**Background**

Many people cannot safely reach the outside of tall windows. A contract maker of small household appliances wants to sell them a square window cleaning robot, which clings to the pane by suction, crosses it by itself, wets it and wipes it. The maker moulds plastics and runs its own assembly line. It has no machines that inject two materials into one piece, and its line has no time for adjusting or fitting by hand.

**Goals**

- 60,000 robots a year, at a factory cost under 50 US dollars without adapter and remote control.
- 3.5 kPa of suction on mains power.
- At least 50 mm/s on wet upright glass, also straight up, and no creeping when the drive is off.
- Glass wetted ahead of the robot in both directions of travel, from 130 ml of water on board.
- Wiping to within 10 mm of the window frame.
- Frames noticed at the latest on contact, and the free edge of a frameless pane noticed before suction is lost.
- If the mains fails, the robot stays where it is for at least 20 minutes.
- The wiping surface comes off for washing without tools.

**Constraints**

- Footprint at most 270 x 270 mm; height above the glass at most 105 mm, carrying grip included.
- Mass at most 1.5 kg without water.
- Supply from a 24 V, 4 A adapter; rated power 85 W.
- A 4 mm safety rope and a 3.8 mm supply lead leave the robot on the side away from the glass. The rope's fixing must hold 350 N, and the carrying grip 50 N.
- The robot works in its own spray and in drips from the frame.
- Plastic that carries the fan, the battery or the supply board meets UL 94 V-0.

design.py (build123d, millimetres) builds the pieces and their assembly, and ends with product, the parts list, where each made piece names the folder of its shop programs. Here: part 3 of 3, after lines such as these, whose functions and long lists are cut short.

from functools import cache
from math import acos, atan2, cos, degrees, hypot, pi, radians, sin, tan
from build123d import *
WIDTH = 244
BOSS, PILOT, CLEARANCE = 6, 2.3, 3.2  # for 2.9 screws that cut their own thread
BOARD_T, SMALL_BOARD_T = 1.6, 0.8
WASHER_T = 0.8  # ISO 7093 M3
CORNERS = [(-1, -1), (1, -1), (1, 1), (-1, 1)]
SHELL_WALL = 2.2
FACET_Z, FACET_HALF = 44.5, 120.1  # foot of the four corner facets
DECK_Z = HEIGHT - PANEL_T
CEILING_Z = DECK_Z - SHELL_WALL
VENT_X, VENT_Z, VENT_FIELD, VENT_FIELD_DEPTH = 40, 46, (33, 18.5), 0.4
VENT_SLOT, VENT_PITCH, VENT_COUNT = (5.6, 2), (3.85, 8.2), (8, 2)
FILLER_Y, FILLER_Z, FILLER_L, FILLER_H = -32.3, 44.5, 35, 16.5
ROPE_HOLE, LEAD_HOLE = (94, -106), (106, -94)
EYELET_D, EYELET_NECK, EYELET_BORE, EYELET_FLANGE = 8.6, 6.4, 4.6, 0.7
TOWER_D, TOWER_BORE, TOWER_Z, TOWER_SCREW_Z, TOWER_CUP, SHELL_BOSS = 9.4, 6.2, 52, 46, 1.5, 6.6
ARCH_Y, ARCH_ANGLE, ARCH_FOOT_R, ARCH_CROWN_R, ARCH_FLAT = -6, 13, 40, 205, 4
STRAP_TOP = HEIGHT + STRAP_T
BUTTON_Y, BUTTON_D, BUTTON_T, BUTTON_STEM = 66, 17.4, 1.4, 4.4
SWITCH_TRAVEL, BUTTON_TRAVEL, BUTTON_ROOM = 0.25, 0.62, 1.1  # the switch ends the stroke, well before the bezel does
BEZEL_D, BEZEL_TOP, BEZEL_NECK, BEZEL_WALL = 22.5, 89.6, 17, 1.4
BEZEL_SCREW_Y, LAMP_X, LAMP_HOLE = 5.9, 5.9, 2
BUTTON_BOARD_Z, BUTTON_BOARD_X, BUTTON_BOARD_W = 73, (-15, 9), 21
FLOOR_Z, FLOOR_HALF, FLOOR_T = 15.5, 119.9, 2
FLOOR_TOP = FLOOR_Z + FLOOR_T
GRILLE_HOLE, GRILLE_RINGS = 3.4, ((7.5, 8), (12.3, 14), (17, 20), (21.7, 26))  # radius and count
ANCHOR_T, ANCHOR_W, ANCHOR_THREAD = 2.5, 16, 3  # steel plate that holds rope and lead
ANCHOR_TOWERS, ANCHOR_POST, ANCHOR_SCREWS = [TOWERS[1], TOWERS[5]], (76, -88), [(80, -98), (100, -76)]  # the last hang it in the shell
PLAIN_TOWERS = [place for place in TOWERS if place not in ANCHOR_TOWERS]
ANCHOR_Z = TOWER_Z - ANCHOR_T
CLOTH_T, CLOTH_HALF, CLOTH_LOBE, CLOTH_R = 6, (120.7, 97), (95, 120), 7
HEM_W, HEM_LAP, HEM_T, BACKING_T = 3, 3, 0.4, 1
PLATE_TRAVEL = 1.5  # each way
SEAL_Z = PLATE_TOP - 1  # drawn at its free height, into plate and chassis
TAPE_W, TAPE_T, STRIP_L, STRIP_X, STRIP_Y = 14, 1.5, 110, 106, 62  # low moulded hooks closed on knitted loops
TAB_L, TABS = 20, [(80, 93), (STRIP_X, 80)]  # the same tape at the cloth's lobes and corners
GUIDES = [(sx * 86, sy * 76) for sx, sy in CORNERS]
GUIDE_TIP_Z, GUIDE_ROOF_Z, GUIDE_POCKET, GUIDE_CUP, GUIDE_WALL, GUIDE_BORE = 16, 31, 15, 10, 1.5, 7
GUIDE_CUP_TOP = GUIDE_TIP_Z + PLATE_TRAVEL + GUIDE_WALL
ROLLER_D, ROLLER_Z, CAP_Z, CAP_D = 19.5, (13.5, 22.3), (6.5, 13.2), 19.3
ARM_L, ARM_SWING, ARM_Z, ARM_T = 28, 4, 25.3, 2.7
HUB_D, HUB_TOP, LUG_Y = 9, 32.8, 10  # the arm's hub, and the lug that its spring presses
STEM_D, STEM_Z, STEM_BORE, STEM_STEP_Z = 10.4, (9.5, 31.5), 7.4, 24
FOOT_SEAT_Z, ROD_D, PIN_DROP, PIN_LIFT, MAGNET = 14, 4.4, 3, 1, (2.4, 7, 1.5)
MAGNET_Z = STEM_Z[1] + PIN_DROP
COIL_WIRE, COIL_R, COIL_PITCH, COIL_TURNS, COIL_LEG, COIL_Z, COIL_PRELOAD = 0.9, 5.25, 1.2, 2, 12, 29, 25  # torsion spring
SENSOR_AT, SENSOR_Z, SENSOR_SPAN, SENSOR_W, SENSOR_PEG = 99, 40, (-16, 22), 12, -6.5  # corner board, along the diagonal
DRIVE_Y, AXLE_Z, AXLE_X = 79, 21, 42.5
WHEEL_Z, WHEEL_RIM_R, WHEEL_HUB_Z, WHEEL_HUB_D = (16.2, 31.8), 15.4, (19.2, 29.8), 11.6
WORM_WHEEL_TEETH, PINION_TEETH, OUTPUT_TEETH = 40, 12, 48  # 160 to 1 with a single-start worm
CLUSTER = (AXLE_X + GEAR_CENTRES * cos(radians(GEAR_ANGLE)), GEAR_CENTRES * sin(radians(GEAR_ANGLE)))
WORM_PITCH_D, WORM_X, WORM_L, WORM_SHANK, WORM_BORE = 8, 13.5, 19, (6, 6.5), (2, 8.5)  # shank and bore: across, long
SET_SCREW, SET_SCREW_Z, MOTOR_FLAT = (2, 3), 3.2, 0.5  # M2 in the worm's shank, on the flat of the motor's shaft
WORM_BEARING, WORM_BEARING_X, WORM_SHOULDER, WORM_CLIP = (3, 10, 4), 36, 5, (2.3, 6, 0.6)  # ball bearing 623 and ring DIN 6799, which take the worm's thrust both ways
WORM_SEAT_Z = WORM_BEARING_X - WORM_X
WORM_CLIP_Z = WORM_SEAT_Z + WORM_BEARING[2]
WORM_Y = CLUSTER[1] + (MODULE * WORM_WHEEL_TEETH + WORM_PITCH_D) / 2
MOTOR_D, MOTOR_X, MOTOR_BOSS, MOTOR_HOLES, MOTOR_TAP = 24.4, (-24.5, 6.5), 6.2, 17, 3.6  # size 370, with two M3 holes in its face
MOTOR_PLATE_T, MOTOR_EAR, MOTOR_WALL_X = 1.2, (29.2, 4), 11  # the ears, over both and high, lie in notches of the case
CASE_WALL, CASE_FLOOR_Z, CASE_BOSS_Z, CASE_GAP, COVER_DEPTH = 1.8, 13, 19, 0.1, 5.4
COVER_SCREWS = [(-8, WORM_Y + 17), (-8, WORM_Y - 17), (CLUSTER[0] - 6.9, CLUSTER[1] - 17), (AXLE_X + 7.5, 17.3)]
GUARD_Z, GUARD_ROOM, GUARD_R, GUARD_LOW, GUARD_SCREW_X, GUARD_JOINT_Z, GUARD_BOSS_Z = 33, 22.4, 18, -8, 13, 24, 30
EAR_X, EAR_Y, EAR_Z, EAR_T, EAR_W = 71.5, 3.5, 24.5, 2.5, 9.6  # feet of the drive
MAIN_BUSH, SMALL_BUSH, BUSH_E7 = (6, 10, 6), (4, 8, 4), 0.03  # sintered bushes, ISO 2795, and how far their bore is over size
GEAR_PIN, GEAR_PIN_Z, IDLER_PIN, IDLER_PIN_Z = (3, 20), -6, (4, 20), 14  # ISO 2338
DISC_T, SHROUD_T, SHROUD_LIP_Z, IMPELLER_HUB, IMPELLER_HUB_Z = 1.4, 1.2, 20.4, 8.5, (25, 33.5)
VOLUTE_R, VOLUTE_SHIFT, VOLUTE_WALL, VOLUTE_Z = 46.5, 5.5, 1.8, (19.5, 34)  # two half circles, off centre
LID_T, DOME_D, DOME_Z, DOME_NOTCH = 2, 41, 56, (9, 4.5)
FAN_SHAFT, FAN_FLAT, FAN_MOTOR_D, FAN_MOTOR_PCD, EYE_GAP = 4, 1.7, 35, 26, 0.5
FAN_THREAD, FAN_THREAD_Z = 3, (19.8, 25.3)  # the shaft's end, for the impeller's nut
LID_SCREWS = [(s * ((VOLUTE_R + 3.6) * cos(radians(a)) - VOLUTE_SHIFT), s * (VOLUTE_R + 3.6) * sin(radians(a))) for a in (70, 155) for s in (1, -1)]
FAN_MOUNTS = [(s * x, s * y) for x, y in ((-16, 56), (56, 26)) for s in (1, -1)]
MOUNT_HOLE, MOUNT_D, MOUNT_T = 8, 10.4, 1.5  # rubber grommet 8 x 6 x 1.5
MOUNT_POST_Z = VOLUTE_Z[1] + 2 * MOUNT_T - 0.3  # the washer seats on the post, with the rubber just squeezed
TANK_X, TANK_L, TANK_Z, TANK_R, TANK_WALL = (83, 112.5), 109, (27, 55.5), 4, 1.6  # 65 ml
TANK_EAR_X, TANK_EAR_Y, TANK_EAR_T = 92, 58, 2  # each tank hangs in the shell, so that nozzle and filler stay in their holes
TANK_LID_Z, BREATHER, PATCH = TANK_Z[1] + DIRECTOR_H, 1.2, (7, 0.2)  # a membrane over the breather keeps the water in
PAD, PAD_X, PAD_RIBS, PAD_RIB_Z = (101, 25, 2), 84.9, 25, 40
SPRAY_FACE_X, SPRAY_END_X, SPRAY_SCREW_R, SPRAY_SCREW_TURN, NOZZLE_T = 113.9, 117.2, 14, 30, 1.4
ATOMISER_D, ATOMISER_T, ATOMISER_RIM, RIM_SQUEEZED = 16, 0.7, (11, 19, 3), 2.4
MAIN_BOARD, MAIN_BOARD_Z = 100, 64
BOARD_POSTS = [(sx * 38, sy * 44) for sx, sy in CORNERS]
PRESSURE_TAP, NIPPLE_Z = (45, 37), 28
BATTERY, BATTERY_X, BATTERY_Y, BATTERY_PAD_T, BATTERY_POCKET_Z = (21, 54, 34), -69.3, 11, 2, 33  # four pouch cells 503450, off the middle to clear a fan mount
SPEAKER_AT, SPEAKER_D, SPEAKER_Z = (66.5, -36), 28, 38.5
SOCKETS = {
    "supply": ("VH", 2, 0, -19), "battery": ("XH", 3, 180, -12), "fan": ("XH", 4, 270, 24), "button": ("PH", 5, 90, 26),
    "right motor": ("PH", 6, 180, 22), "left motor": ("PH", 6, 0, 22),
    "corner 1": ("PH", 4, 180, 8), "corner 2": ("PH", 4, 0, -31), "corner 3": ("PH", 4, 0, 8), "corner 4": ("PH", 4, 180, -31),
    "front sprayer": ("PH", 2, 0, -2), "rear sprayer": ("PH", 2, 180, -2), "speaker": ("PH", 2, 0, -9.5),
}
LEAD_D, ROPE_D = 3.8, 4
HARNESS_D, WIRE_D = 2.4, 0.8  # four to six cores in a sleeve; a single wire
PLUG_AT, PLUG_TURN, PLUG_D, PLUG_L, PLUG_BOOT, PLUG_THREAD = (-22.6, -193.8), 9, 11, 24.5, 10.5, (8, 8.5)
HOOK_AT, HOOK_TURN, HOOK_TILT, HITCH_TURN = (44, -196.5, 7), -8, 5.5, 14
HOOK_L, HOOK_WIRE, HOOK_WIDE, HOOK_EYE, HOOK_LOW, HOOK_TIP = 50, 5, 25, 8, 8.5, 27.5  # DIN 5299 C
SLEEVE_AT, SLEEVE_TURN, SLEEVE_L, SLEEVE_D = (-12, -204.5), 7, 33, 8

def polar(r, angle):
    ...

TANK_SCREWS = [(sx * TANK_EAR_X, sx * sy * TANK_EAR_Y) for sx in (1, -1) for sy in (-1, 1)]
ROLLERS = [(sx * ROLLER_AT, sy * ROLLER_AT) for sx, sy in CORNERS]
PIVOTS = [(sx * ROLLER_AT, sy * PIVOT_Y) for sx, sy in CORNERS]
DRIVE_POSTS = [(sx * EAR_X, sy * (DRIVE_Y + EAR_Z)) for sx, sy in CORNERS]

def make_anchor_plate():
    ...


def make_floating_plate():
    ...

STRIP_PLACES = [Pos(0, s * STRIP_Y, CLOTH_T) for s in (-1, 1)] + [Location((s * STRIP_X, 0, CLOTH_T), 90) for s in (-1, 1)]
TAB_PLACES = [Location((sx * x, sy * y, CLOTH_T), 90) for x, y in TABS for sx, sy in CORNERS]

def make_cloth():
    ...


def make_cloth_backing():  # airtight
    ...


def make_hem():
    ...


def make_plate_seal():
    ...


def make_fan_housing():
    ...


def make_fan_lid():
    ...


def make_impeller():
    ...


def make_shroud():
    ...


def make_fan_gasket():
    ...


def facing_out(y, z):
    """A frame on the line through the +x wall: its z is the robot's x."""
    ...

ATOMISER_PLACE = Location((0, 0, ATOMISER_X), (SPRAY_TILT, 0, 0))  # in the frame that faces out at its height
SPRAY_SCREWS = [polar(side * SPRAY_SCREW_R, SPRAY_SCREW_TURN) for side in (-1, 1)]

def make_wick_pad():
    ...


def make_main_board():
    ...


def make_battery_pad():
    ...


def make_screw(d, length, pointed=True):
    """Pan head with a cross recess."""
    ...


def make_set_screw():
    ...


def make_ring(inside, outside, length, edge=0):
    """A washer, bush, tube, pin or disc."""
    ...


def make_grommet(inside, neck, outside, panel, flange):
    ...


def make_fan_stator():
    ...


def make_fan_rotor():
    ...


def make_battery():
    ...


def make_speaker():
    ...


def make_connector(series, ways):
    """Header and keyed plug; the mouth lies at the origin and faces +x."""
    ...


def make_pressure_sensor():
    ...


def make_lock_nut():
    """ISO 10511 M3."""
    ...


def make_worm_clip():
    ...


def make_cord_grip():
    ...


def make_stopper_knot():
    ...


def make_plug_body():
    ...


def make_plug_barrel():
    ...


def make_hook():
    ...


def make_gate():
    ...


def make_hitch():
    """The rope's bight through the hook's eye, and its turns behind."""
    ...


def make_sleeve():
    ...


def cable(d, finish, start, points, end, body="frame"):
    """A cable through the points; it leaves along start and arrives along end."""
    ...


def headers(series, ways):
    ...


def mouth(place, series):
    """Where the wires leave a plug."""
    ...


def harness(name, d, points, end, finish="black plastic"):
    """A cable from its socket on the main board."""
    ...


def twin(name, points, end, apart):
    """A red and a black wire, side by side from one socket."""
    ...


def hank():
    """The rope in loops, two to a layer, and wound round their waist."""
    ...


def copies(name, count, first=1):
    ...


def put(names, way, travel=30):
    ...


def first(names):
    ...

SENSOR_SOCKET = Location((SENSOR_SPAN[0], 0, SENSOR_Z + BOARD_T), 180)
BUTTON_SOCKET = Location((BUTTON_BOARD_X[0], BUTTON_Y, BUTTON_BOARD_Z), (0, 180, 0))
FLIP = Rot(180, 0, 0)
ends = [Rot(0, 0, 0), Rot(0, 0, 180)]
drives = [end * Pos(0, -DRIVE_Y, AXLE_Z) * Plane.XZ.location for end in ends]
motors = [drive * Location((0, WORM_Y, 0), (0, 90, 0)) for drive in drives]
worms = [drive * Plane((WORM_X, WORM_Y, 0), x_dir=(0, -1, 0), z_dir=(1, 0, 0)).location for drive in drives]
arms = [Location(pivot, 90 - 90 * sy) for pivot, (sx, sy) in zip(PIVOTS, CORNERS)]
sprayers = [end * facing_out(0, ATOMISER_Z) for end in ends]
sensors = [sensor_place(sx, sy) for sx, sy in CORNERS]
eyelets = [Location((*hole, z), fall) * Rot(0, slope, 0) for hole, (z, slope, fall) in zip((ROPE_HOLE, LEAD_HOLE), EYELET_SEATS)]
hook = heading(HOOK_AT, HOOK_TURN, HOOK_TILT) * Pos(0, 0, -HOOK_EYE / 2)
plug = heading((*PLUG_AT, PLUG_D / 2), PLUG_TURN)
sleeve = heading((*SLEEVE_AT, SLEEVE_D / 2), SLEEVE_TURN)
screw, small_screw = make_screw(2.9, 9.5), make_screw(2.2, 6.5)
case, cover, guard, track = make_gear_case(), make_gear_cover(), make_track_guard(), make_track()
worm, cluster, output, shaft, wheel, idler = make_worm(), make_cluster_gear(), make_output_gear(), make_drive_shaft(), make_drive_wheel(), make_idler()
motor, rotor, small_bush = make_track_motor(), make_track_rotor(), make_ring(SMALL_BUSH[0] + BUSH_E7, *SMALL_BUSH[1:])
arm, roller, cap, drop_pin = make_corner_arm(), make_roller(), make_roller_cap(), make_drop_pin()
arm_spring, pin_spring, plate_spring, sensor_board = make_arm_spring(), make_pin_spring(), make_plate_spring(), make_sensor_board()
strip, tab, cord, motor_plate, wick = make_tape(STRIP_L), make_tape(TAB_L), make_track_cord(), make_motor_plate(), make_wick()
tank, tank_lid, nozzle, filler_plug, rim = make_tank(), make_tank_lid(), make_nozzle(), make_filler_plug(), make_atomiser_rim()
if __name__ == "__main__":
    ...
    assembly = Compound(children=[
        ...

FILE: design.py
        BUTTON_SOCKET * make_connector("SH", 5),  # SH5 connector-1
        *[Pos(0, BUTTON_Y + s * BEZEL_SCREW_Y, BUTTON_BOARD_Z) * FLIP * make_screw(2.2, 13) for s in (-1, 1)],  # Bezel screw
        *[place * make_grommet(EYELET_BORE, EYELET_NECK, EYELET_D, SHELL_WALL + 0.1, EYELET_FLANGE) for place in eyelets],  # Eyelet
        *[Pos(x, y, TOWER_SCREW_Z) * FLIP * make_screw(2.9, 13) for x, y in PLAIN_TOWERS],  # Shell screw
        *[Pos(x, y, TOWER_SCREW_Z) * FLIP * make_ring(3.2, 7, 0.5) for x, y in ANCHOR_TOWERS],  # Tower washer
        *[Pos(x, y, TOWER_SCREW_Z - 0.5) * FLIP * make_screw(ANCHOR_THREAD, 8, False) for x, y in ANCHOR_TOWERS],  # Tower screw

        Pos() * make_floating_plate(),  # Floating plate-1
        Pos(0, 0, SEAL_Z) * make_plate_seal(),  # Plate seal-1
        *[place * Pos(0, 0, TAPE_T / 2) * strip for place in STRIP_PLACES],  # Hook tape
        *[place * strip for place in STRIP_PLACES],  # Loop tape
        *[place * Pos(0, 0, TAPE_T / 2) * tab for place in TAB_PLACES],  # Hook tab
        *[place * tab for place in TAB_PLACES],  # Loop tab
        Pos() * make_cloth(),  # Cloth-1
        Pos(0, 0, CLOTH_T - BACKING_T) * make_cloth_backing(),  # Cloth backing-1
        Pos() * make_hem(),  # Hem-1
        *[Pos(x, y, GUIDE_CUP_TOP) * plate_spring for x, y in GUIDES],  # Plate spring
        *[Pos(x, y, GUIDE_TIP_Z) * FLIP * make_ring(3.2, 9, WASHER_T) for x, y in GUIDES],  # Plate washer
        *[Pos(x, y, GUIDE_TIP_Z - WASHER_T) * FLIP * screw for x, y in GUIDES],  # Plate screw

        *[drive * case for drive in drives],  # Gear case
        *[drive * cover for drive in drives],  # Gear cover
        *[drive * guard for drive in drives],  # Track guard
        *[drive * track for drive in drives],  # Track
        *[drive * cord for drive in drives],  # Track cord
        *[place * motor for place in motors],  # Track motor
        *[place * rotor for place in motors],  # Track rotor
        *[place * Pos(0, 0, MOTOR_X[1]) * motor_plate for place in motors],  # Motor plate
        *[place * Pos(0, s * MOTOR_HOLES / 2, MOTOR_X[1] + MOTOR_PLATE_T) * make_screw(3, 4, False) for place in motors for s in (-1, 1)],  # Motor screw
        *[place * worm for place in worms],  # Worm
        *[place * Pos(0, 0, WORM_SEAT_Z) * make_ring(WORM_BEARING[0], 5.2, WORM_BEARING[2]) for place in worms],  # Worm bearing inner
        *[place * Pos(0, 0, WORM_SEAT_Z) * make_ring(5.6, *WORM_BEARING[1:], 0.15) for place in worms],  # Worm bearing outer
        *[place * Pos(0, 0, WORM_CLIP_Z) * make_worm_clip() for place in worms],  # Worm clip
        *[place * Location((MOTOR_FLAT + SET_SCREW[1], 0, SET_SCREW_Z), (0, 90, 0)) * make_set_screw() for place in worms],  # Worm screw
        *[drive * Pos(*CLUSTER) * cluster for drive in drives],  # Cluster gear
        *[drive * Pos(*CLUSTER, GEAR_PIN_Z) * make_ring(0, *GEAR_PIN, 0.3) for drive in drives],  # Gear pin
        *[drive * Pos(AXLE_X, 0) * output for drive in drives],  # Output gear
        *[drive * Pos(AXLE_X, 0) * shaft for drive in drives],  # Drive shaft
        *[drive * Pos(AXLE_X, 0) * wheel for drive in drives],  # Drive wheel
        *[drive * Pos(AXLE_X, 0, CASE_FLOOR_Z) * make_ring(MAIN_BUSH[0] + BUSH_E7, *MAIN_BUSH[1:]) for drive in drives],  # Main bush
        *[drive * Pos(AXLE_X, 0, GUARD_BOSS_Z) * small_bush for drive in drives],  # Outer bush
        *[drive * Pos(-AXLE_X, 0) * idler for drive in drives],  # Idler
        *[drive * Pos(-AXLE_X, 0, z) * small_bush for drive in drives for z in (WHEEL_HUB_Z[0], WHEEL_HUB_Z[1] - SMALL_BUSH[2])],  # Idler bush
        *[drive * Pos(-AXLE_X, 0, IDLER_PIN_Z) * make_ring(0, *IDLER_PIN, 0.4) for drive in drives],  # Idler pin
        *[drive * Pos(x, y, -CASE_WALL) * FLIP * screw for drive in drives for x, y in COVER_SCREWS],  # Cover screw
        *[drive * Pos(s * GUARD_SCREW_X, 0, GUARD_JOINT_Z + 2) * screw for drive in drives for s in (-1, 1)],  # Guard screw
        *[Pos(x, y, AXLE_Z + EAR_Y + EAR_T) * screw for x, y in DRIVE_POSTS],  # Drive screw

        Pos(0, 0, FLOOR_TOP) * make_fan_gasket(),  # Fan gasket-1
        Pos() * make_fan_housing(),  # Fan housing-1
        Pos() * make_fan_lid(),  # Fan lid-1
        Pos() * make_fan_stator(),  # Fan stator-1
        Pos() * make_fan_rotor(),  # Fan rotor-1
        Pos() * make_impeller(),  # Impeller-1
        Pos() * make_shroud(),  # Shroud-1
        Pos(0, 0, IMPELLER_HUB_Z[0]) * FLIP * make_ring(3.2, 7, 0.5),  # Impeller washer-1
        Pos(0, 0, IMPELLER_HUB_Z[0] - 0.5) * FLIP * make_lock_nut(),  # Impeller nut-1
        *[Pos(*polar(FAN_MOTOR_PCD / 2, angle), DOME_Z + LID_T) * make_screw(3, 6, False) for angle in (90, 210, 330)],  # Fan motor screw
        *[Pos(x, y, VOLUTE_Z[1] + LID_T) * screw for x, y in LID_SCREWS],  # Fan lid screw
        *[Pos(x, y, VOLUTE_Z[1] + MOUNT_T) * make_grommet(BOSS, MOUNT_HOLE, MOUNT_D, MOUNT_T, MOUNT_T) for x, y in FAN_MOUNTS],  # Fan mount
        *[Pos(x, y, MOUNT_POST_Z) * make_ring(3.7, 11, WASHER_T) for x, y in FAN_MOUNTS],  # Fan washer
        *[Pos(x, y, MOUNT_POST_Z + WASHER_T) * screw for x, y in FAN_MOUNTS],  # Fan screw

        *[place * arm for place in arms],  # Corner arm
        *[Location((x, y, COIL_Z), 90 + 90 * sx) * arm_spring for (x, y), (sx, sy) in zip(PIVOTS, CORNERS)],  # Arm spring
        *[Pos(x, y, HUB_TOP + 0.3) * make_ring(3.7, 11, WASHER_T) for x, y in PIVOTS],  # Arm washer
        *[Pos(x, y, HUB_TOP + 0.3 + WASHER_T) * screw for x, y in PIVOTS],  # Arm screw
        *[Pos(x, y) * roller for x, y in ROLLERS],  # Roller
        *[Pos(x, y) * cap for x, y in ROLLERS],  # Roller cap
        *[Pos(x, y) * drop_pin for x, y in ROLLERS],  # Drop pin
        *[Pos(x, y, FOOT_SEAT_Z) * pin_spring for x, y in ROLLERS],  # Pin spring
        *[Pos(x, y, MAGNET_Z) * make_ring(*MAGNET, 0.15) for x, y in ROLLERS],  # Magnet
        *[Pos(x, y, MAGNET_Z + MAGNET[2]) * small_screw for x, y in ROLLERS],  # Magnet screw
        *[place * Pos(0, 0, SENSOR_Z) * sensor_board for place in sensors],  # Sensor board
        *[place * SENSOR_SOCKET * make_connector("SH", 4) for place in sensors],  # SH4 connector
        *[place * Pos(0, 0, SENSOR_Z + BOARD_T) * screw for place in sensors],  # Sensor screw

        *[end * tank for end in ends],  # Tank
        *[end * Pos(0, 0, TANK_LID_Z) * tank_lid for end in ends],  # Tank lid
        *[end * Pos(TANK_EAR_X, 0, TANK_LID_Z + TANK_WALL) * make_ring(0, *PATCH) for end in ends],  # Breather patch
        *[end * facing_out(0, TANK_Z[0] + TANK_WALL + PAD[1] / 2) * Pos(0, 0, PAD_X) * make_wick_pad() for end in ends],  # Wick pad
        *[place * wick for place in sprayers],  # Wick
        *[place * ATOMISER_PLACE * Pos(0, 0, -ATOMISER_T / 2) * make_ring(0, ATOMISER_D, ATOMISER_T) for place in sprayers],  # Atomiser
        *[place * ATOMISER_PLACE * rim for place in sprayers],  # Atomiser rim
        *[place * nozzle for place in sprayers],  # Nozzle
        *[place * Pos(x, y, SPRAY_FACE_X + NOZZLE_T) * small_screw for place in sprayers for x, y in SPRAY_SCREWS],  # Nozzle screw
        *[end * facing_out(FILLER_Y, FILLER_Z) * filler_plug for end in ends],  # Filler plug
        *[Pos(x, y, TANK_Z[1] - TANK_EAR_T) * FLIP * screw for x, y in TANK_SCREWS],  # Tank screw

        Pos(0, 0, MAIN_BOARD_Z) * make_main_board(),  # Main board-1
        *[Pos(x, y, MAIN_BOARD_Z + BOARD_T) * screw for x, y in BOARD_POSTS],  # Board screw
        *headers("VH", 2),  # VH2 connector
        *headers("XH", 3),  # XH3 connector
        *headers("XH", 4),  # XH4 connector
        *headers("PH", 2),  # PH2 connector
        *headers("PH", 4),  # PH4 connector
        *headers("PH", 5),  # PH5 connector
        *headers("PH", 6),  # PH6 connector
        Pos(*PRESSURE_TAP, MAIN_BOARD_Z) * make_pressure_sensor(),  # Pressure sensor-1
        Pos(*PRESSURE_TAP, NIPPLE_Z - 5) * make_ring(2.5, 4.5, MAIN_BOARD_Z - NIPPLE_Z + 1),  # Pressure tube-1
        Pos(BATTERY_X, BATTERY_Y, FLOOR_TOP) * make_battery_pad(),  # Battery pad-1
        Pos(BATTERY_X, BATTERY_Y, FLOOR_TOP + BATTERY_PAD_T) * make_battery(),  # Battery-1
        Pos(*SPEAKER_AT, SPEAKER_Z) * make_speaker(),  # Speaker-1

        Pos(0, 0, ANCHOR_Z) * make_anchor_plate(),  # Anchor plate-1
        *[Pos(x, y, ANCHOR_Z) * FLIP * screw for x, y in ANCHOR_SCREWS],  # Anchor screw
        Pos(*LEAD_HOLE, ANCHOR_Z) * FLIP * make_cord_grip(),  # Cord grip-1
        Pos(*ROPE_HOLE, ANCHOR_Z) * make_stopper_knot(),  # Stopper knot-1
        plug * make_plug_body(),  # Plug body-1
        plug * make_plug_barrel(),  # Plug barrel-1
        sleeve * make_sleeve(),  # Rope sleeve-1
        Location(HOOK_AT, HITCH_TURN) * make_hitch(),  # Hitch knot-1
        hook * make_hook(),  # Snap hook-1
        hook * make_gate(),  # Hook gate-1
    ])

    ABOVE, BELOW, X, Y, Z = (0, 0, 1), (0, 0, -1), [1, 0, 0], [0, 1, 0], [0, 0, 1]
    SIDES = [(1, "right", -1), (2, "left", 1)]  # copy, name, and the way along y that it faces
    SPRAYERS = [(1, 1), (2, -1)]  # copy, and the way along x that it faces

    def made(name, material, finish, **more):
        return {name: {"folder": name.lower().replace(" ", "_"), "material": material, "finish": finish, **more}}

    def bought(name, what, material, finish, grams, **more):
        return {name: {"bought": what, "material": material, "finish": finish, "grams": grams, **more}}

    def standard(what, *names):
        return {name: {"bought": what} for name in names}

    WHITE, BLACK, IVORY, GREY, ROSE = "white plastic", "black plastic", "#ece8dc plastic", "dark grey plastic", "copper"
    TRACK_MOTOR = "brushed DC motor 370, 24 V 6 W, 6500 rpm, two M3 face holes 17 apart, with magnet disc and Hall encoder"
    FAN_MOTOR = "brushless outer-rotor fan motor 35 x 22, 24 V 65 W, 19000 rpm, with ball bearings, driver board and an M3 shaft end"
    TACT, SNAP_HOOK = "SMD push switch 6 x 6, 5 high, 260 gf", "snap hook DIN 5299 C 50 x 5, zinc steel, 100 kg"
    DC_PLUG, ATOMISER = "moulded DC line socket 5.5 x 2.1 with M8 locking thread, 24 V 5 A", "ultrasonic mesh atomiser 16 mm, 108 kHz 1.5 W, in its silicone rim"
    ROPE, BRONZE = "braided polyester safety cord 4 mm, 5 m, 200 kg", "sintered bronze SINT-A50, oil-soaked"

    pieces = [
        made("Chassis", "ABS V0", WHITE), made("Shell", "ABS", WHITE), made("Panel", "PC", BLACK), made("Strap", "leather", "#b8722e leather"),
        made("Stud", "ABS", ROSE), made("Bezel", "ABS", ROSE), made("Button", "PC", "#a9a6a8 plastic"), made("Button spring", "stainless steel 304", "stainless steel"),
        made("Floating plate", "ABS", WHITE), made("Plate seal", "foam", "dark grey foam"), made("Cloth", "fabric", "#e4e4e6 fabric"),
        made("Cloth backing", "fabric", "white fabric"), made("Plate spring", "stainless steel 304", "stainless steel"),
        made("Gear case", "PA6-GF30", GREY), made("Gear cover", "PA6-GF30", GREY), made("Track guard", "PA6-GF30", WHITE), made("Track", "rubber EPDM", "light grey rubber"),
        made("Worm", "brass C360", "brass"), made("Cluster gear", "acetal (POM)", IVORY), made("Output gear", "PA6", IVORY), made("Drive shaft", "stainless steel 303", "stainless steel"),
        made("Drive wheel", "acetal (POM)", IVORY), made("Idler", "acetal (POM)", IVORY), made("Motor plate", "galvanised steel DX51D", "zinc steel"),
        made("Fan gasket", "foam", "dark grey foam"), made("Fan housing", "ABS V0", BLACK), made("Fan lid", "PA6-GF30 V0", BLACK), made("Impeller", "PA6-GF30", GREY), made("Shroud", "PA6-GF30", GREY),
        made("Corner arm", "PA6", WHITE), made("Arm spring", "stainless steel 304", "stainless steel"), made("Roller", "acetal (POM)", WHITE), made("Roller cap", "acetal (POM)", WHITE),
        made("Drop pin", "acetal (POM)", WHITE), made("Pin spring", "stainless steel 304", "stainless steel"),
        made("Tank", "ABS", BLACK), made("Tank lid", "ABS", BLACK), made("Wick pad", "foam", "white foam"), made("Nozzle", "ABS", WHITE), made("Filler plug", "rubber EPDM", "black rubber"),
        made("Main board", "FR4", "green"), made("Sensor board", "FR4", "green"), made("Button board", "FR4", "green"),
        made("Battery pad", "foam", "dark grey foam"), made("Anchor plate", "structural steel S355", "zinc steel"),
        standard("TAPPING 2.9x9.5", *[f"{use} screw" for use in ("Stud", "Plate", "Cover", "Guard", "Drive", "Fan lid", "Fan", "Arm", "Sensor", "Tank", "Board", "Anchor")]),
        standard("TAPPING 2.9x13", "Shell screw"), standard("TAPPING 2.2x6.5", "Button screw", "Nozzle screw", "Magnet screw"), standard("TAPPING 2.2x13", "Bezel screw"),
        standard("ISO7045 M3x4", "Motor screw"), standard("ISO7045 M3x6", "Fan motor screw"), standard("ISO7045 M3x8", "Tower screw"), standard("ISO4026 M2x3", "Worm screw"),  # all bought with a locking patch
        standard("BEARING 623", "Worm bearing inner", "Worm bearing outer"), standard("DIN6799 2.3", "Worm clip"),
        standard("ISO10511 M3", "Impeller nut"), standard("ISO7089 M3", "Impeller washer", "Tower washer"), standard("ISO7089 M2.5", "Button washer"), standard("ISO2338 3x20", "Gear pin"), standard("ISO2338 4x20", "Idler pin"),
        bought("Magnet", "neodymium ring magnet 7 x 2.4 x 1.5, N35, nickel-plated", "neodymium", "nickel", 0.38),
        bought("Plate washer", "large washer ISO7093 M3, 9 x 0.8, zinc steel", "steel", "zinc steel", 0.35),
        *[bought(name, "large washer ISO7093 M3.5, 11 x 0.8, zinc steel", "steel", "zinc steel", 0.53) for name in ("Arm washer", "Fan washer")],
        bought("Main bush", "sintered bronze bush 6 x 10 x 6", BRONZE, "bronze", 2),
        *[bought(name, "sintered bronze bush 4 x 8 x 4", BRONZE, "bronze", 1) for name in ("Outer bush", "Idler bush")],
        bought("Track motor", TRACK_MOTOR, "steel", "zinc steel", 54, threads=[{"male": False, "d": 3, "pitch": 0.5, "from": [0, y, MOTOR_X[1]], "to": [0, y, MOTOR_X[1] - MOTOR_TAP]} for y in (-MOTOR_HOLES / 2, MOTOR_HOLES / 2)]),
        bought("Track rotor", TRACK_MOTOR, "steel", "steel", 2),
        bought("Track cord", "polyester tension cord 0.4, dipped for rubber, 3 m", "thread", "white fabric", 0.4),
        bought("Fan stator", FAN_MOTOR, "steel", "copper", 58, threads=[{"male": False, "d": 3, "pitch": 0.5, "from": [*polar(FAN_MOTOR_PCD / 2, angle), DOME_Z], "to": [*polar(FAN_MOTOR_PCD / 2, angle), DOME_Z - 4.8]} for angle in (90, 210, 330)]),
        bought("Fan rotor", FAN_MOTOR, "steel", "zinc steel", 38, threads=[{"male": True, "d": FAN_THREAD, "pitch": 0.5, "from": [0, 0, FAN_THREAD_Z[0]], "to": [0, 0, FAN_THREAD_Z[1]]}]),
        bought("Fan mount", "rubber grommet for an 8 mm hole, 8 x 6, 1.5 mm panel", "rubber", "black rubber", 0.25),
        bought("Eyelet", "rubber grommet for a 6.4 mm hole, 6.4 x 4.6, 2.3 mm panel", "rubber", "black rubber", 0.12),
        bought("Stitching", "bonded polyester sewing thread, Tex 90", "thread", "#d19a5c fabric", 0.1),
        bought("Hem", "polyester binding tape 16 mm, folded", "fabric", "#e4e4e6 fabric", 4),
        *[bought(f"{half} {kind}", f"low-profile hook-and-loop fastener {TAPE_W} x {length}, {TAPE_T} closed: moulded self-adhesive hooks, knitted loops to sew on", "fabric", "white fabric", grams)
          for kind, length, grams in (("tape", STRIP_L, 0.35), ("tab", TAB_L, 0.07)) for half in ("Hook", "Loop")],  # the cloth peels off between these two
        bought("Wick", "PVA foam wick 8 x 25, one end cut at 25 degrees", "foam", "white foam", 0.3),
        bought("Breather patch", "self-adhesive waterproof vent membrane, 7 mm", "fabric", "white fabric", 0.01),  # expanded PTFE on a fleece
        bought("Atomiser", ATOMISER, "stainless steel", "stainless steel", 0.6), bought("Atomiser rim", ATOMISER, "silicone", "white silicone", 0.6),
        bought("Switch", TACT, "nylon", BLACK, 0.25), bought("Switch plunger", TACT, "nylon", BLACK, 0.03),
        *[bought(f"{series}{ways} connector", f"JST {series} side-entry header with keyed plug, {ways} ways, {amps} A", "nylon", IVORY, grams) for series, ways, amps, grams in (
            ("VH", 2, 10, 1.4), ("XH", 3, 3, 0.7), ("XH", 4, 3, 0.9), ("PH", 2, 2, 0.25), ("PH", 4, 2, 0.4), ("PH", 5, 2, 0.5), ("PH", 6, 2, 0.6), ("SH", 4, 1, 0.1), ("SH", 5, 1, 0.1))],
        bought("Pressure sensor", "gauge pressure sensor XGZP6859D, -10 to 0 kPa, I2C", "PPS", BLACK, 0.4),
        bought("Pressure tube", "silicone tube 2.5 x 4.5", "silicone", "white silicone", 0.5),
        bought("Battery", "lithium-ion pack 4S, 14.8 V 850 mAh, 10 C, charge 2 C, with balancing protection board and 10k thermistor", "lithium cells in shrink sleeve", "blue plastic", 87),
        bought("Speaker", "mylar voice speaker 28 mm, 8 ohm, 1 W", "steel", BLACK, 5.5),
        bought("Cord grip", "split nylon cord grip for a 3.8 mm cord, to snap into an 8 mm hole", "pa6", BLACK, 0.5),
        bought("Plug body", DC_PLUG, "PVC", BLACK, 5), bought("Plug barrel", DC_PLUG, "brass", "nickel", 2),
        bought("Stopper knot", ROPE, "rope", "black fabric", 0.5), bought("Hitch knot", ROPE, "rope", "black fabric", 1.5),  # knots in the one rope
        bought("Rope sleeve", "heat-shrink sleeve 9 mm, with glue", "rubber", "black rubber", 1),
        bought("Snap hook", SNAP_HOOK, "steel", "chrome", 13.3), bought("Hook gate", SNAP_HOOK, "steel", "chrome", 3.7),
    ]

    hooks, loops = ([*copies(f"{half} tape", len(STRIP_PLACES)), *copies(f"{half} tab", len(TAB_PLACES))] for half in ("Hook", "Loop"))
    bodies = {
        "frame": ["Chassis-1"],
        "fan": ["Fan rotor-1", "Impeller-1", "Shroud-1", "Impeller washer-1", "Impeller nut-1"],
        "plate": ["Floating plate-1", "Cloth-1", "Cloth backing-1", "Hem-1", "Plate seal-1", *hooks, *loops],
        "button": ["Button-1", "Button washer-1", "Button screw-1"],
        "switch": ["Switch plunger-1"],
        "gate": ["Hook gate-1"],
    }
    joints = [
        {"name": "fan", "type": "hinge", "on": "frame", "moves": "fan", "at": [0, 0, VOLUTE_Z[1]], "axis": Z},
        {"name": "plate", "type": "slide", "on": "frame", "moves": "plate", "at": [0, 0, GUIDE_CUP_TOP], "axis": Z, "range": [-PLATE_TRAVEL, PLATE_TRAVEL], "lifted": True},  # it sinks fully only off the glass
        {"name": "button", "type": "slide", "on": "frame", "moves": "button", "at": [0, BUTTON_Y, DECK_Z], "axis": Z, "range": [-BUTTON_TRAVEL, 0]},
        {"name": "switch", "type": "slide", "on": "frame", "moves": "switch", "at": [0, BUTTON_Y, CEILING_Z], "axis": Z, "range": [-SWITCH_TRAVEL, 0]},
        {"name": "gate", "type": "hinge", "on": "frame", "moves": "gate", "at": list((hook * Pos((HOOK_EYE + HOOK_WIRE) / 2, 0, HOOK_LOW)).position), "axis": list(-Plane(hook).y_dir), "range": [0, 30]},
    ]
    joins = [
        ["Panel-1", "Shell-1", "glue"], ["Stitching-1", "Strap-1", "sew"], ["Switch-1", "Button board-1", "solder"], ["SH5 connector-1", "Button board-1", "solder"],
        ["Cloth backing-1", "Cloth-1", "sew"], ["Hem-1", "Cloth-1", "sew"], ["Plate seal-1", "Floating plate-1", "glue"],
        *[[tape, "Floating plate-1", "glue"] for tape in hooks], *[[tape, "Cloth backing-1", "sew"] for tape in loops],
        ["Fan gasket-1", "Chassis-1", "glue"], ["Impeller-1", "Fan rotor-1", "press"], ["Shroud-1", "Impeller-1", "weld"],  # ultrasonic, like the tanks' lids
        ["Pressure sensor-1", "Main board-1", "solder"], ["Pressure tube-1", "Chassis-1", "press"], ["Pressure tube-1", "Pressure sensor-1", "press"],
        ["Battery pad-1", "Chassis-1", "glue"], ["Battery-1", "Battery pad-1", "glue"], ["Speaker-1", "Chassis-1", "glue"],
        ["Cord grip-1", "Anchor plate-1", "snap"], ["Hitch knot-1", "Snap hook-1", "tie"],
    ]
    kinds = [f"{series}{ways} connector" for series, ways, edge, along in SOCKETS.values()]
    board_connectors = [copy for kind in dict.fromkeys(kinds) for copy in copies(kind, kinds.count(kind))]
    joins += [[connector, "Main board-1", "solder"] for connector in board_connectors]
    stops = [
        *[{"joint": "plate", "at": -PLATE_TRAVEL, "between": ["Floating plate-1", washer]} for washer in copies("Plate washer", 4)],
        {"joint": "plate", "at": PLATE_TRAVEL, "between": ["Floating plate-1", "Chassis-1"]},
        {"joint": "button", "at": 0, "between": ["Button washer-1", "Bezel-1"]},
        {"joint": "button", "at": -BUTTON_TRAVEL, "between": ["Button screw-1", "Switch plunger-1"]},  # the plunger has bottomed in its switch
    ]
    springs = [{"copy": "Button spring-1", "from": ["frame", [0, BUTTON_Y, DECK_Z + BEZEL_WALL]], "to": ["button", [0, BUTTON_Y, BEZEL_TOP - BUTTON_T]]}]
    springs += [{"copy": f"Plate spring-{k}", "from": ["plate", [x, y, GUIDE_CUP_TOP]], "to": ["frame", [x, y, GUIDE_ROOF_Z]]} for k, (x, y) in enumerate(GUIDES, 1)]
    couples, units = [], []

    for (k, side, out), drive in zip(SIDES, drives):
        outside, inside, nose = (0, out, 0), (0, -out, 0), (-out, 0, 0)
        idler_bushes = copies("Idler bush", 2, 2 * k - 1)
        bodies |= {f"{side} wheel": [f"Drive wheel-{k}", f"Drive shaft-{k}", f"Output gear-{k}"], f"{side} idler": [f"Idler-{k}", *idler_bushes],
                   f"{side} cluster": [f"Cluster gear-{k}"], f"{side} worm": [f"Worm-{k}", f"Worm screw-{k}", f"Track rotor-{k}", f"Worm bearing inner-{k}", f"Worm clip-{k}"]}
        for name, at, axis in (("wheel", (AXLE_X, 0, GUARD_JOINT_Z), Y), ("idler", (-AXLE_X, 0, GUARD_JOINT_Z), Y), ("cluster", CLUSTER, Y), ("worm", (WORM_X, WORM_Y), X)):
            joints.append({"name": f"{side} {name}", "type": "hinge", "on": "frame", "moves": f"{side} {name}", "at": list((drive * Pos(*at)).position), "axis": axis})
        couples += [  # listed from the wheel back, though the worm drives and locks itself
            {"follows": f"{side} cluster", "drive": f"{side} wheel", "ratio": -OUTPUT_TEETH / PINION_TEETH, "between": [f"Cluster gear-{k}", f"Output gear-{k}"]},
            {"follows": f"{side} worm", "drive": f"{side} cluster", "ratio": -WORM_WHEEL_TEETH, "between": [f"Worm-{k}", f"Cluster gear-{k}"]},
            {"follows": f"{side} idler", "drive": f"{side} wheel", "between": [f"Idler-{k}", f"Drive wheel-{k}"], "belt": f"Track-{k}"},
        ]
        joins += [[f"{a}-{k}", f"{b}-{k}", "press"] for a, b in (("Main bush", "Gear case"), ("Gear pin", "Gear case"), ("Idler pin", "Gear case"), ("Outer bush", "Track guard"),
                                                                 ("Output gear", "Drive shaft"), ("Drive wheel", "Drive shaft"))]
        joins += [[bush, f"Idler-{k}", "press"] for bush in idler_bushes] + [[f"Track-{k}", f"Track cord-{k}", "overmould"], [f"Worm clip-{k}", f"Worm-{k}", "snap"]]
        units += [
            {"group": f"{side} motor", "steps": [first(f"Track motor-{k}, Track rotor-{k}"), put(f"Motor plate-{k}", nose), put(copies("Motor screw", 2, 2 * k - 1), nose), put(f"Worm-{k}", nose),
                                                 put(f"Worm screw-{k}", BELOW), put(f"Worm bearing inner-{k}, Worm bearing outer-{k}", nose), put(f"Worm clip-{k}", ABOVE)]},
            {"group": f"{side} shaft", "steps": [first(f"Drive shaft-{k}"), put(f"Output gear-{k}", inside)]},
            {"group": f"{side} idler", "steps": [first(f"Idler-{k}"), put(idler_bushes[0], inside), put(idler_bushes[1], outside)]},
            {"group": f"{side} track", "steps": [first(f"Track cord-{k}"), {"put": [f"Track-{k}"], "in_place": "poured"},  # moulded round its cord
                                                 put(f"Drive wheel-{k}", outside), put(f"@{side} idler", outside)]},
            {"group": f"{side} guard", "steps": [first(f"Track guard-{k}"), put(f"Outer bush-{k}", inside)]},
            {"group": f"{side} drive", "steps": [
                first(f"Gear case-{k}"), put(f"Main bush-{k}, Idler pin-{k}", outside), put(f"Gear pin-{k}", inside), put(f"@{side} shaft", inside, 45),
                put(f"Cluster gear-{k}", inside), put(f"@{side} motor", inside), put(f"Gear cover-{k}", inside), put(copies("Cover screw", 4, 4 * k - 3), inside),  # closed on 1.5 g of silicone grease
                put(f"@{side} track", outside), put(f"@{side} guard", outside), put(copies("Guard screw", 2, 2 * k - 1), outside)]},
        ]

    for k, ((sx, sy), (x, y), pivot) in enumerate(zip(CORNERS, ROLLERS, PIVOTS), 1):
        bodies |= {f"arm {k}": [f"Corner arm-{k}", f"Roller cap-{k}"], f"roller {k}": [f"Roller-{k}"], f"pin {k}": [f"Drop pin-{k}", f"Magnet-{k}", f"Magnet screw-{k}"]}
        joints += [
            {"name": f"arm {k}", "type": "hinge", "on": "frame", "moves": f"arm {k}", "at": [*pivot, ARM_Z], "axis": [0, 0, sx * sy], "range": [0, ARM_SWING]},
            {"name": f"roller {k}", "type": "hinge", "on": f"arm {k}", "moves": f"roller {k}", "at": [x, y, sum(ROLLER_Z) / 2], "axis": Z},
            {"name": f"pin {k}", "type": "slide", "on": f"arm {k}", "moves": f"pin {k}", "at": [x, y, STEM_STEP_Z], "axis": Z, "range": [-PIN_DROP, PIN_LIFT], "lifted": True},  # in use it drops past the pane's edge
        ]
        joins += [[f"Roller cap-{k}", f"Corner arm-{k}", "snap"], [f"SH4 connector-{k}", f"Sensor board-{k}", "solder"]]
        stops += [{"joint": f"arm {k}", "at": at, "between": [f"Corner arm-{k}", "Chassis-1"]} for at in (0, ARM_SWING)]
        stops += [{"joint": f"pin {k}", "at": -PIN_DROP, "between": [f"Magnet-{k}", f"Corner arm-{k}"]}, {"joint": f"pin {k}", "at": PIN_LIFT, "between": [f"Drop pin-{k}", f"Roller cap-{k}"]}]
        tips = {way: [pivot[0] - sx * COIL_R, pivot[1] + way * sy * COIL_LEG, COIL_Z + COIL_TURNS * COIL_PITCH * (way * sx * sy < 0)] for way in (-1, 1)}
        springs += [{"copy": f"Arm spring-{k}", "from": ["frame", tips[-1]], "to": [f"arm {k}", tips[1]]},
                    {"copy": f"Pin spring-{k}", "from": [f"pin {k}", [x, y, FOOT_SEAT_Z]], "to": [f"arm {k}", [x, y, STEM_STEP_Z]]}]
        units.append({"group": f"sensor {k}", "steps": [first(f"Sensor board-{k}"), put(f"SH4 connector-{k}", ABOVE)]})

    for k, out in SPRAYERS:
        joins += [[f"Tank lid-{k}", f"Tank-{k}", "weld"], [f"Breather patch-{k}", f"Tank lid-{k}", "glue"], [f"Wick-{k}", f"Tank-{k}", "press"], [f"Filler plug-{k}", f"Tank-{k}", "press"]]
        units.append({"group": f"sprayer {k}", "steps": [
            first(f"Tank-{k}"), put(f"Wick pad-{k}", ABOVE, 40), put(f"Tank lid-{k}", ABOVE), put(f"Breather patch-{k}", ABOVE), put(f"Wick-{k}", (out, 0, 0), 40),
            put(f"Atomiser-{k}, Atomiser rim-{k}", (out, 0, 0)), put(f"Nozzle-{k}", (out, 0, 0)), put(copies("Nozzle screw", 2, 2 * k - 1), (out, 0, 0))]})

    def turned_round(points, side):
        return [(side * x, side * y, z) for x, y, z in points]

    motor_way = [(65, 30, 68), (69, 53, 63), (61, 73, 56), (45, DRIVE_Y, 54), (-MOTOR_X[0] + 8.2, DRIVE_Y, AXLE_Z + WORM_Y + 8)]
    atomiser_edge = sprayers[0] * ATOMISER_PLACE * Pos(0, -ATOMISER_D / 2)
    sprayer_way = [(61, 1, 66), (65, 13, 58), (69, 30, 48), (73, 33, 34), (80, 27, 24), (90, 16, 22), (100, 4, 22.5), (104.6, 0, 27.5), (105, 0, 32.5), tuple(atomiser_edge.position)]
    sprayer_end = Plane(atomiser_edge).y_dir
    corner_ways = [[(-68, -13, 66), (-77, -36, 58)], [(65, -36, 63), (72, -48, 54)], [(68, 13, 66), (77, 36, 58)], [(-66, 34, 66), (-75, 47, 57)]]
    eyes = [place.position for place in eyelets]

    product = {
        "name": "Window cleaning robot",
        "yearly": 60000,
        "pieces": {name: entry for piece in pieces for name, entry in piece.items()},
        "bodies": bodies,
        "joins": joins,
        "joints": joints,
        "stops": stops,
        "couples": couples,
        "followers": [{"joint": "switch", "between": ["Switch plunger-1", "Button screw-1"], "toward": 1}],
        "bends": [["Plate seal-1", "Chassis-1"]],
        "springs": springs,
        "rolls": {"along": X, "wheels": [[f"{side} wheel", f"Drive wheel-{k}"] for k, side, out in SIDES]},  # the tracks round these wheels touch the glass
        "drives": [  # a track needs 0.27 N m to climb; its peak is what the current limit allows
            *[{"joint": f"{side} wheel", "by": [f"Track motor-{k}", f"Track rotor-{k}"], "rated": 0.45, "peak": 0.8, "speed": 200} for k, side, out in SIDES],
            {"joint": "fan", "by": ["Fan stator-1", "Fan rotor-1"], "rated": 0.025, "peak": 0.05, "speed": 114000},
        ],
        "tools": [{"on": "Chassis-1", "at": [0, 0, sum(TANK_Z) / 2], "payload_kg": 0.13}],  # the water in both tanks, as one load
        # Rails: 24 V 4 A from the adapter through the lead, the VH plug, a 5 A fuse and an ideal diode; in work 3.4 A (81 W), 3.75 A with both tracks at their limit, and 0.55 A more only while it charges;
        #   19.1 V 1.7 A from a step-up converter on the 14.8 V battery (2.7 A at most, 4 A fuse), which takes over by itself; 5 V 1 A from either of them; 3.3 V 0.4 A from the 5 V; 16.7 V 0.7 A from the charger chip.
        # Suction: 3.5 kPa on mains, or 99 N, 84 of them on the tracks. On battery the controller holds 2.0 kPa for 25 minutes (56 N, 41 on the tracks), and goes up to 2.2 kPa (62 N, 47) if it feels a slip.
        # Fan, 24 V 2.7 A or battery: driver in the motor, which keeps the supply under 3 A and gives peak torque only at low speed; speed command and speed signal; four wires to the XH4 plug.
        # Track motors, 24 V 0.25 A each and limited to 0.43 A, from mains only: one H-bridge each; with their encoders six wires to each PH6 plug.
        # Atomisers, 24 V 65 mA, only the leading one at a time: a transistor and a choke each; two wires to a PH2 plug. Speaker: class D amplifier; two wires to a PH2 plug.
        # Corner boards, 3.3 V 12 mA each: two Hall sensors into analogue inputs; four wires to each PH4 plug. Battery with thermistor: three wires to the XH3 plug.
        # Button and its two lamps, 3.3 V: five wires to the PH5 plug. A short press stops tracks and spray, a long one the fan.
        # Supply, button and sprayer leads have slack, so that they are plugged in with the shell held 80 above the chassis.
        "cables": [
            harness("supply", LEAD_D, [(65, -17, 69.5), (74, -7, 68), (77, 6, 65), (77.5, 15, 54), (78, 9, 42), (78, -6, 40), (77.5, -24, 45), (78, -46, 48), (83, -61, 45), (92, -68, 39.5), (98.3, -74.5, 34.5), (101.6, -82.3, 31.8),
                                       (104.7, -90.6, 35.5), (*LEAD_HOLE, 44.5), (*LEAD_HOLE, 57),
                                       eyes[1], (107.6, -97, 72.5), (112.2, -105, 83), (116.6, -116, 88.6), (119.8, -134, 90.3), (117.5, -152, 86), (110.5, -168, 76.4), (99.9, -180, 64.7), (86.4, -189, 50.9),
                                       (71.9, -193, 37.1), (56.9, -193, 25.6), (40.2, -190, 17), (25.3, -187, 9.5), (plug * Pos(0, 0, PLUG_L + PLUG_BOOT)).position], -Plane(plug).z_dir, "black rubber"),
            harness("right motor", HARNESS_D, turned_round(motor_way, -1), X),
            harness("left motor", HARNESS_D, motor_way, (-1, 0, 0)),
            harness("fan", 2.8, [(25, -61, 68), (20, -69, 63), (10, -62, 58), (3, -44, 54.5), (0, -28, 53.5), (0, -19, 53.5)], Y),
            harness("battery", 2.6, [(-64, 12, 65.5), (BATTERY_X + 0.8, 12, 59), (BATTERY_X, 12, FLOOR_TOP + BATTERY_PAD_T + BATTERY[2])], BELOW, "red plastic"),
            *twin("speaker", [(62, -9.5, 64), (66.5, -9, 52), (66.5, -11, 41), (66.5, -18, SPEAKER_Z - 3.4), (SPEAKER_AT[0], SPEAKER_AT[1] + 10.8, SPEAKER_Z - 3.5)], (0, -1, 0), (0.5, 0.5, 0)),
            *twin("front sprayer", sprayer_way, sprayer_end, (0, WIRE_D / 2, 0)),
            *twin("rear sprayer", turned_round(sprayer_way, -1), sprayer_end.rotate(Axis.Z, 180), (0, WIRE_D / 2, 0)),
            harness("button", HARNESS_D, [(-30, 61, 68), (-44, 63, 65), (-62, 62, 62), (-77, 72, 57), (-75, 88, 56), (-59, 95, 59), (-43, 85, 65), (-31, 69, 70), mouth(BUTTON_SOCKET, "SH")], X),
            *[harness(f"corner {k}", HARNESS_D, [*way, (sx * 75, sy * 64, 47), (sx * 78.5, sy * 77, 43.3), mouth(place * SENSOR_SOCKET, "SH")], (sx, sy, 0))
              for k, ((sx, sy), place, way) in enumerate(zip(CORNERS, sensors, corner_ways), 1)],
            cable(ROPE_D, "black fabric", Z, [(*ROPE_HOLE, ANCHOR_Z - 1.75 * ROPE_D), (*ROPE_HOLE, 54), eyes[0], (98.5, -112.5, 72.8), (104.4, -121, 75.2), (112.2, -134, 74.1), (117.8, -148, 70.9), (121, -160, 63.8),
                                              (119.9, -175, 48.2), (115.3, -187, 32.4), (108.7, -192, 15.9), (95.6, -189, 3.5), (76.3, -186, 2.6), (60, -176, 2.4), (62, -160, 4), *hank(),
                                              (60, -146, 5), (30, -143, 2.4), (3.7, -150.4, 2.3), (-23.4, -158.9, 2.3), (-41.3, -171.7, 2.3), (-46.4, -186.1, 2.3), (-39, -200, 2.5), (-25, -205.5, 3.4),
                                              sleeve.position, (sleeve * Pos(0, 0, SLEEVE_L)).position, (Location(HOOK_AT, HITCH_TURN) * Pos(-13, 0, 0)).position], polar(1, HITCH_TURN)),
        ],
        "order": [
            *units,
            {"group": "impeller", "steps": [first("Impeller-1"), put("Shroud-1", BELOW)]},  # welded, then balanced to 0.1 g mm on its land
            {"group": "fan", "steps": [first("Fan lid-1"), put(copies("Fan mount", 4), ABOVE), put("Fan stator-1, Fan rotor-1", BELOW, 40), put(copies("Fan motor screw", 3), ABOVE),
                                       put("@impeller", BELOW), put("Impeller washer-1", BELOW), put("Impeller nut-1", BELOW), put("Fan housing-1", BELOW), put(copies("Fan lid screw", 4), ABOVE)]},
            {"group": "main board", "steps": [first("Main board-1"), put(board_connectors, ABOVE), put("Pressure sensor-1", BELOW)]},
            {"group": "strap", "steps": [first("Strap-1"), {"put": ["Stitching-1"], "in_place": "threaded"}]},
            {"group": "button", "steps": [first("Bezel-1"), put("Button spring-1", ABOVE), put("Button-1", ABOVE), put("Button washer-1", BELOW), put("Button screw-1", BELOW)]},
            {"group": "button board", "steps": [first("Button board-1"), put("Switch-1, Switch plunger-1", ABOVE), put("SH5 connector-1", BELOW)]},
            {"group": "top", "steps": [first("Shell-1"), put(copies("Eyelet", 2), ABOVE), put("Panel-1", ABOVE), put("@strap", ABOVE), put("Stud-1", ABOVE), put("Stud screw-1", BELOW, 60),
                                       put("@button", ABOVE), put("@button board", BELOW, 60), put(copies("Bezel screw", 2), BELOW, 60),
                                       *[{"put": [f"@sprayer {k}"], "path": [[-3.5 * out, 0, 0], [0, 0, -50]]} for k, out in SPRAYERS], put(copies("Tank screw", 4), BELOW, 50),
                                       *[put(f"Filler plug-{k}", (out, 0, 0)) for k, out in SPRAYERS], put("Anchor plate-1", BELOW, 40), put(copies("Anchor screw", 2), BELOW, 40),
                                       # lead and rope go in through eyelet and plate, the lead with its crimped contacts first; these are then snapped into their housing
                                       put("Cord grip-1", BELOW, 40), {"put": ["Stopper knot-1"], "in_place": "tied"}]},
            {"group": "plate", "steps": [first("Floating plate-1"), put("Plate seal-1", ABOVE)]},
            {"group": "cloth", "steps": [first("Cloth-1"), put("Cloth backing-1", ABOVE), {"put": ["Hem-1"], "in_place": "wound"},  # folded round the edge as it is sewn
                                         *[put(list(pair), ABOVE) for pair in zip(loops, hooks)]]},
            first("Chassis-1"),
            put("@right drive", ABOVE, 70), put("@left drive", ABOVE, 70), put(copies("Drive screw", 4), ABOVE, 50),
            put("Fan gasket-1", ABOVE, 60), put("@fan", ABOVE, 60), put(copies("Fan washer", 4), ABOVE, 50), put(copies("Fan screw", 4), ABOVE, 50),
            *[put(copies(name, 4), ABOVE, 60) for name in ("Corner arm", "Arm spring", "Arm washer", "Arm screw")],
            *[put(copies(name, 4), BELOW, 45) for name in ("Roller", "Roller cap", "Pin spring", "Drop pin")],
            *[put(copies(name, 4), ABOVE, 40) for name in ("Magnet", "Magnet screw")], *[put(f"@sensor {k}", ABOVE, 40) for k in range(1, 5)], put(copies("Sensor screw", 4), ABOVE, 40),
            put("Speaker-1, Battery pad-1, Pressure tube-1", ABOVE, 60), put("Battery-1", ABOVE, 60),
            put("@main board", ABOVE), put(copies("Board screw", 4), ABOVE),
            put("@top", ABOVE, 70), put(copies("Shell screw", 6), BELOW, 70), put(copies("Tower washer", 2), BELOW, 70), put(copies("Tower screw", 2), BELOW, 70),
            put(copies("Plate spring", 4), BELOW, 40), put("@plate", BELOW), put(copies("Plate washer", 4), BELOW), put(copies("Plate screw", 4), BELOW), put("@cloth", BELOW),
            # The socket comes moulded on its lead, and the sleeve is shrunk on the rope
            put("Plug body-1, Plug barrel-1", ABOVE), put("Rope sleeve-1", ABOVE), put("Snap hook-1, Hook gate-1", ABOVE), {"put": ["Hitch knot-1"], "in_place": "tied"},
        ],
        "show": [
            {"move": {"button": -BUTTON_TRAVEL}, "seconds": 0.3},
            {"move": {"button": 0, "fan": 720}, "light": True, "seconds": 0.7},
            {"move": {"roll": 130, "fan": 3600}, "seconds": 2, "steady": True},
            {"move": {"arm 2": ARM_SWING, "arm 3": ARM_SWING, "fan": 4320}, "seconds": 0.4, "steady": True},
            {"move": {"arm 2": 0, "arm 3": 0, "fan": 5040}, "seconds": 0.4, "steady": True},
            {"move": {"roll": 0, "fan": 7920}, "seconds": 2, "steady": True},
        ],
        "spec": {"size": [WIDTH, None, None], "grams": 1500, "volts": 24, "watts": 85,
                 "flows": [{"of": "air", "bar": 0.035, "in": [GRILLE_RINGS[0][0], 0, FLOOR_Z + 0.5], "out": [VENT_X + VENT_PITCH[0] / 2, 1 - FACET_HALF, VENT_Z + VENT_PITCH[1] / 2], "bore": 1.5}],
                 "loads": [{"on": "Strap-1", "newtons": 50, "way": Z, "at": [0, ARCH_Y, STRAP_TOP + 4]}, {"on": "Anchor plate-1", "newtons": 350, "way": Z, "at": [*ROPE_HOLE, ANCHOR_Z]}]},
    }
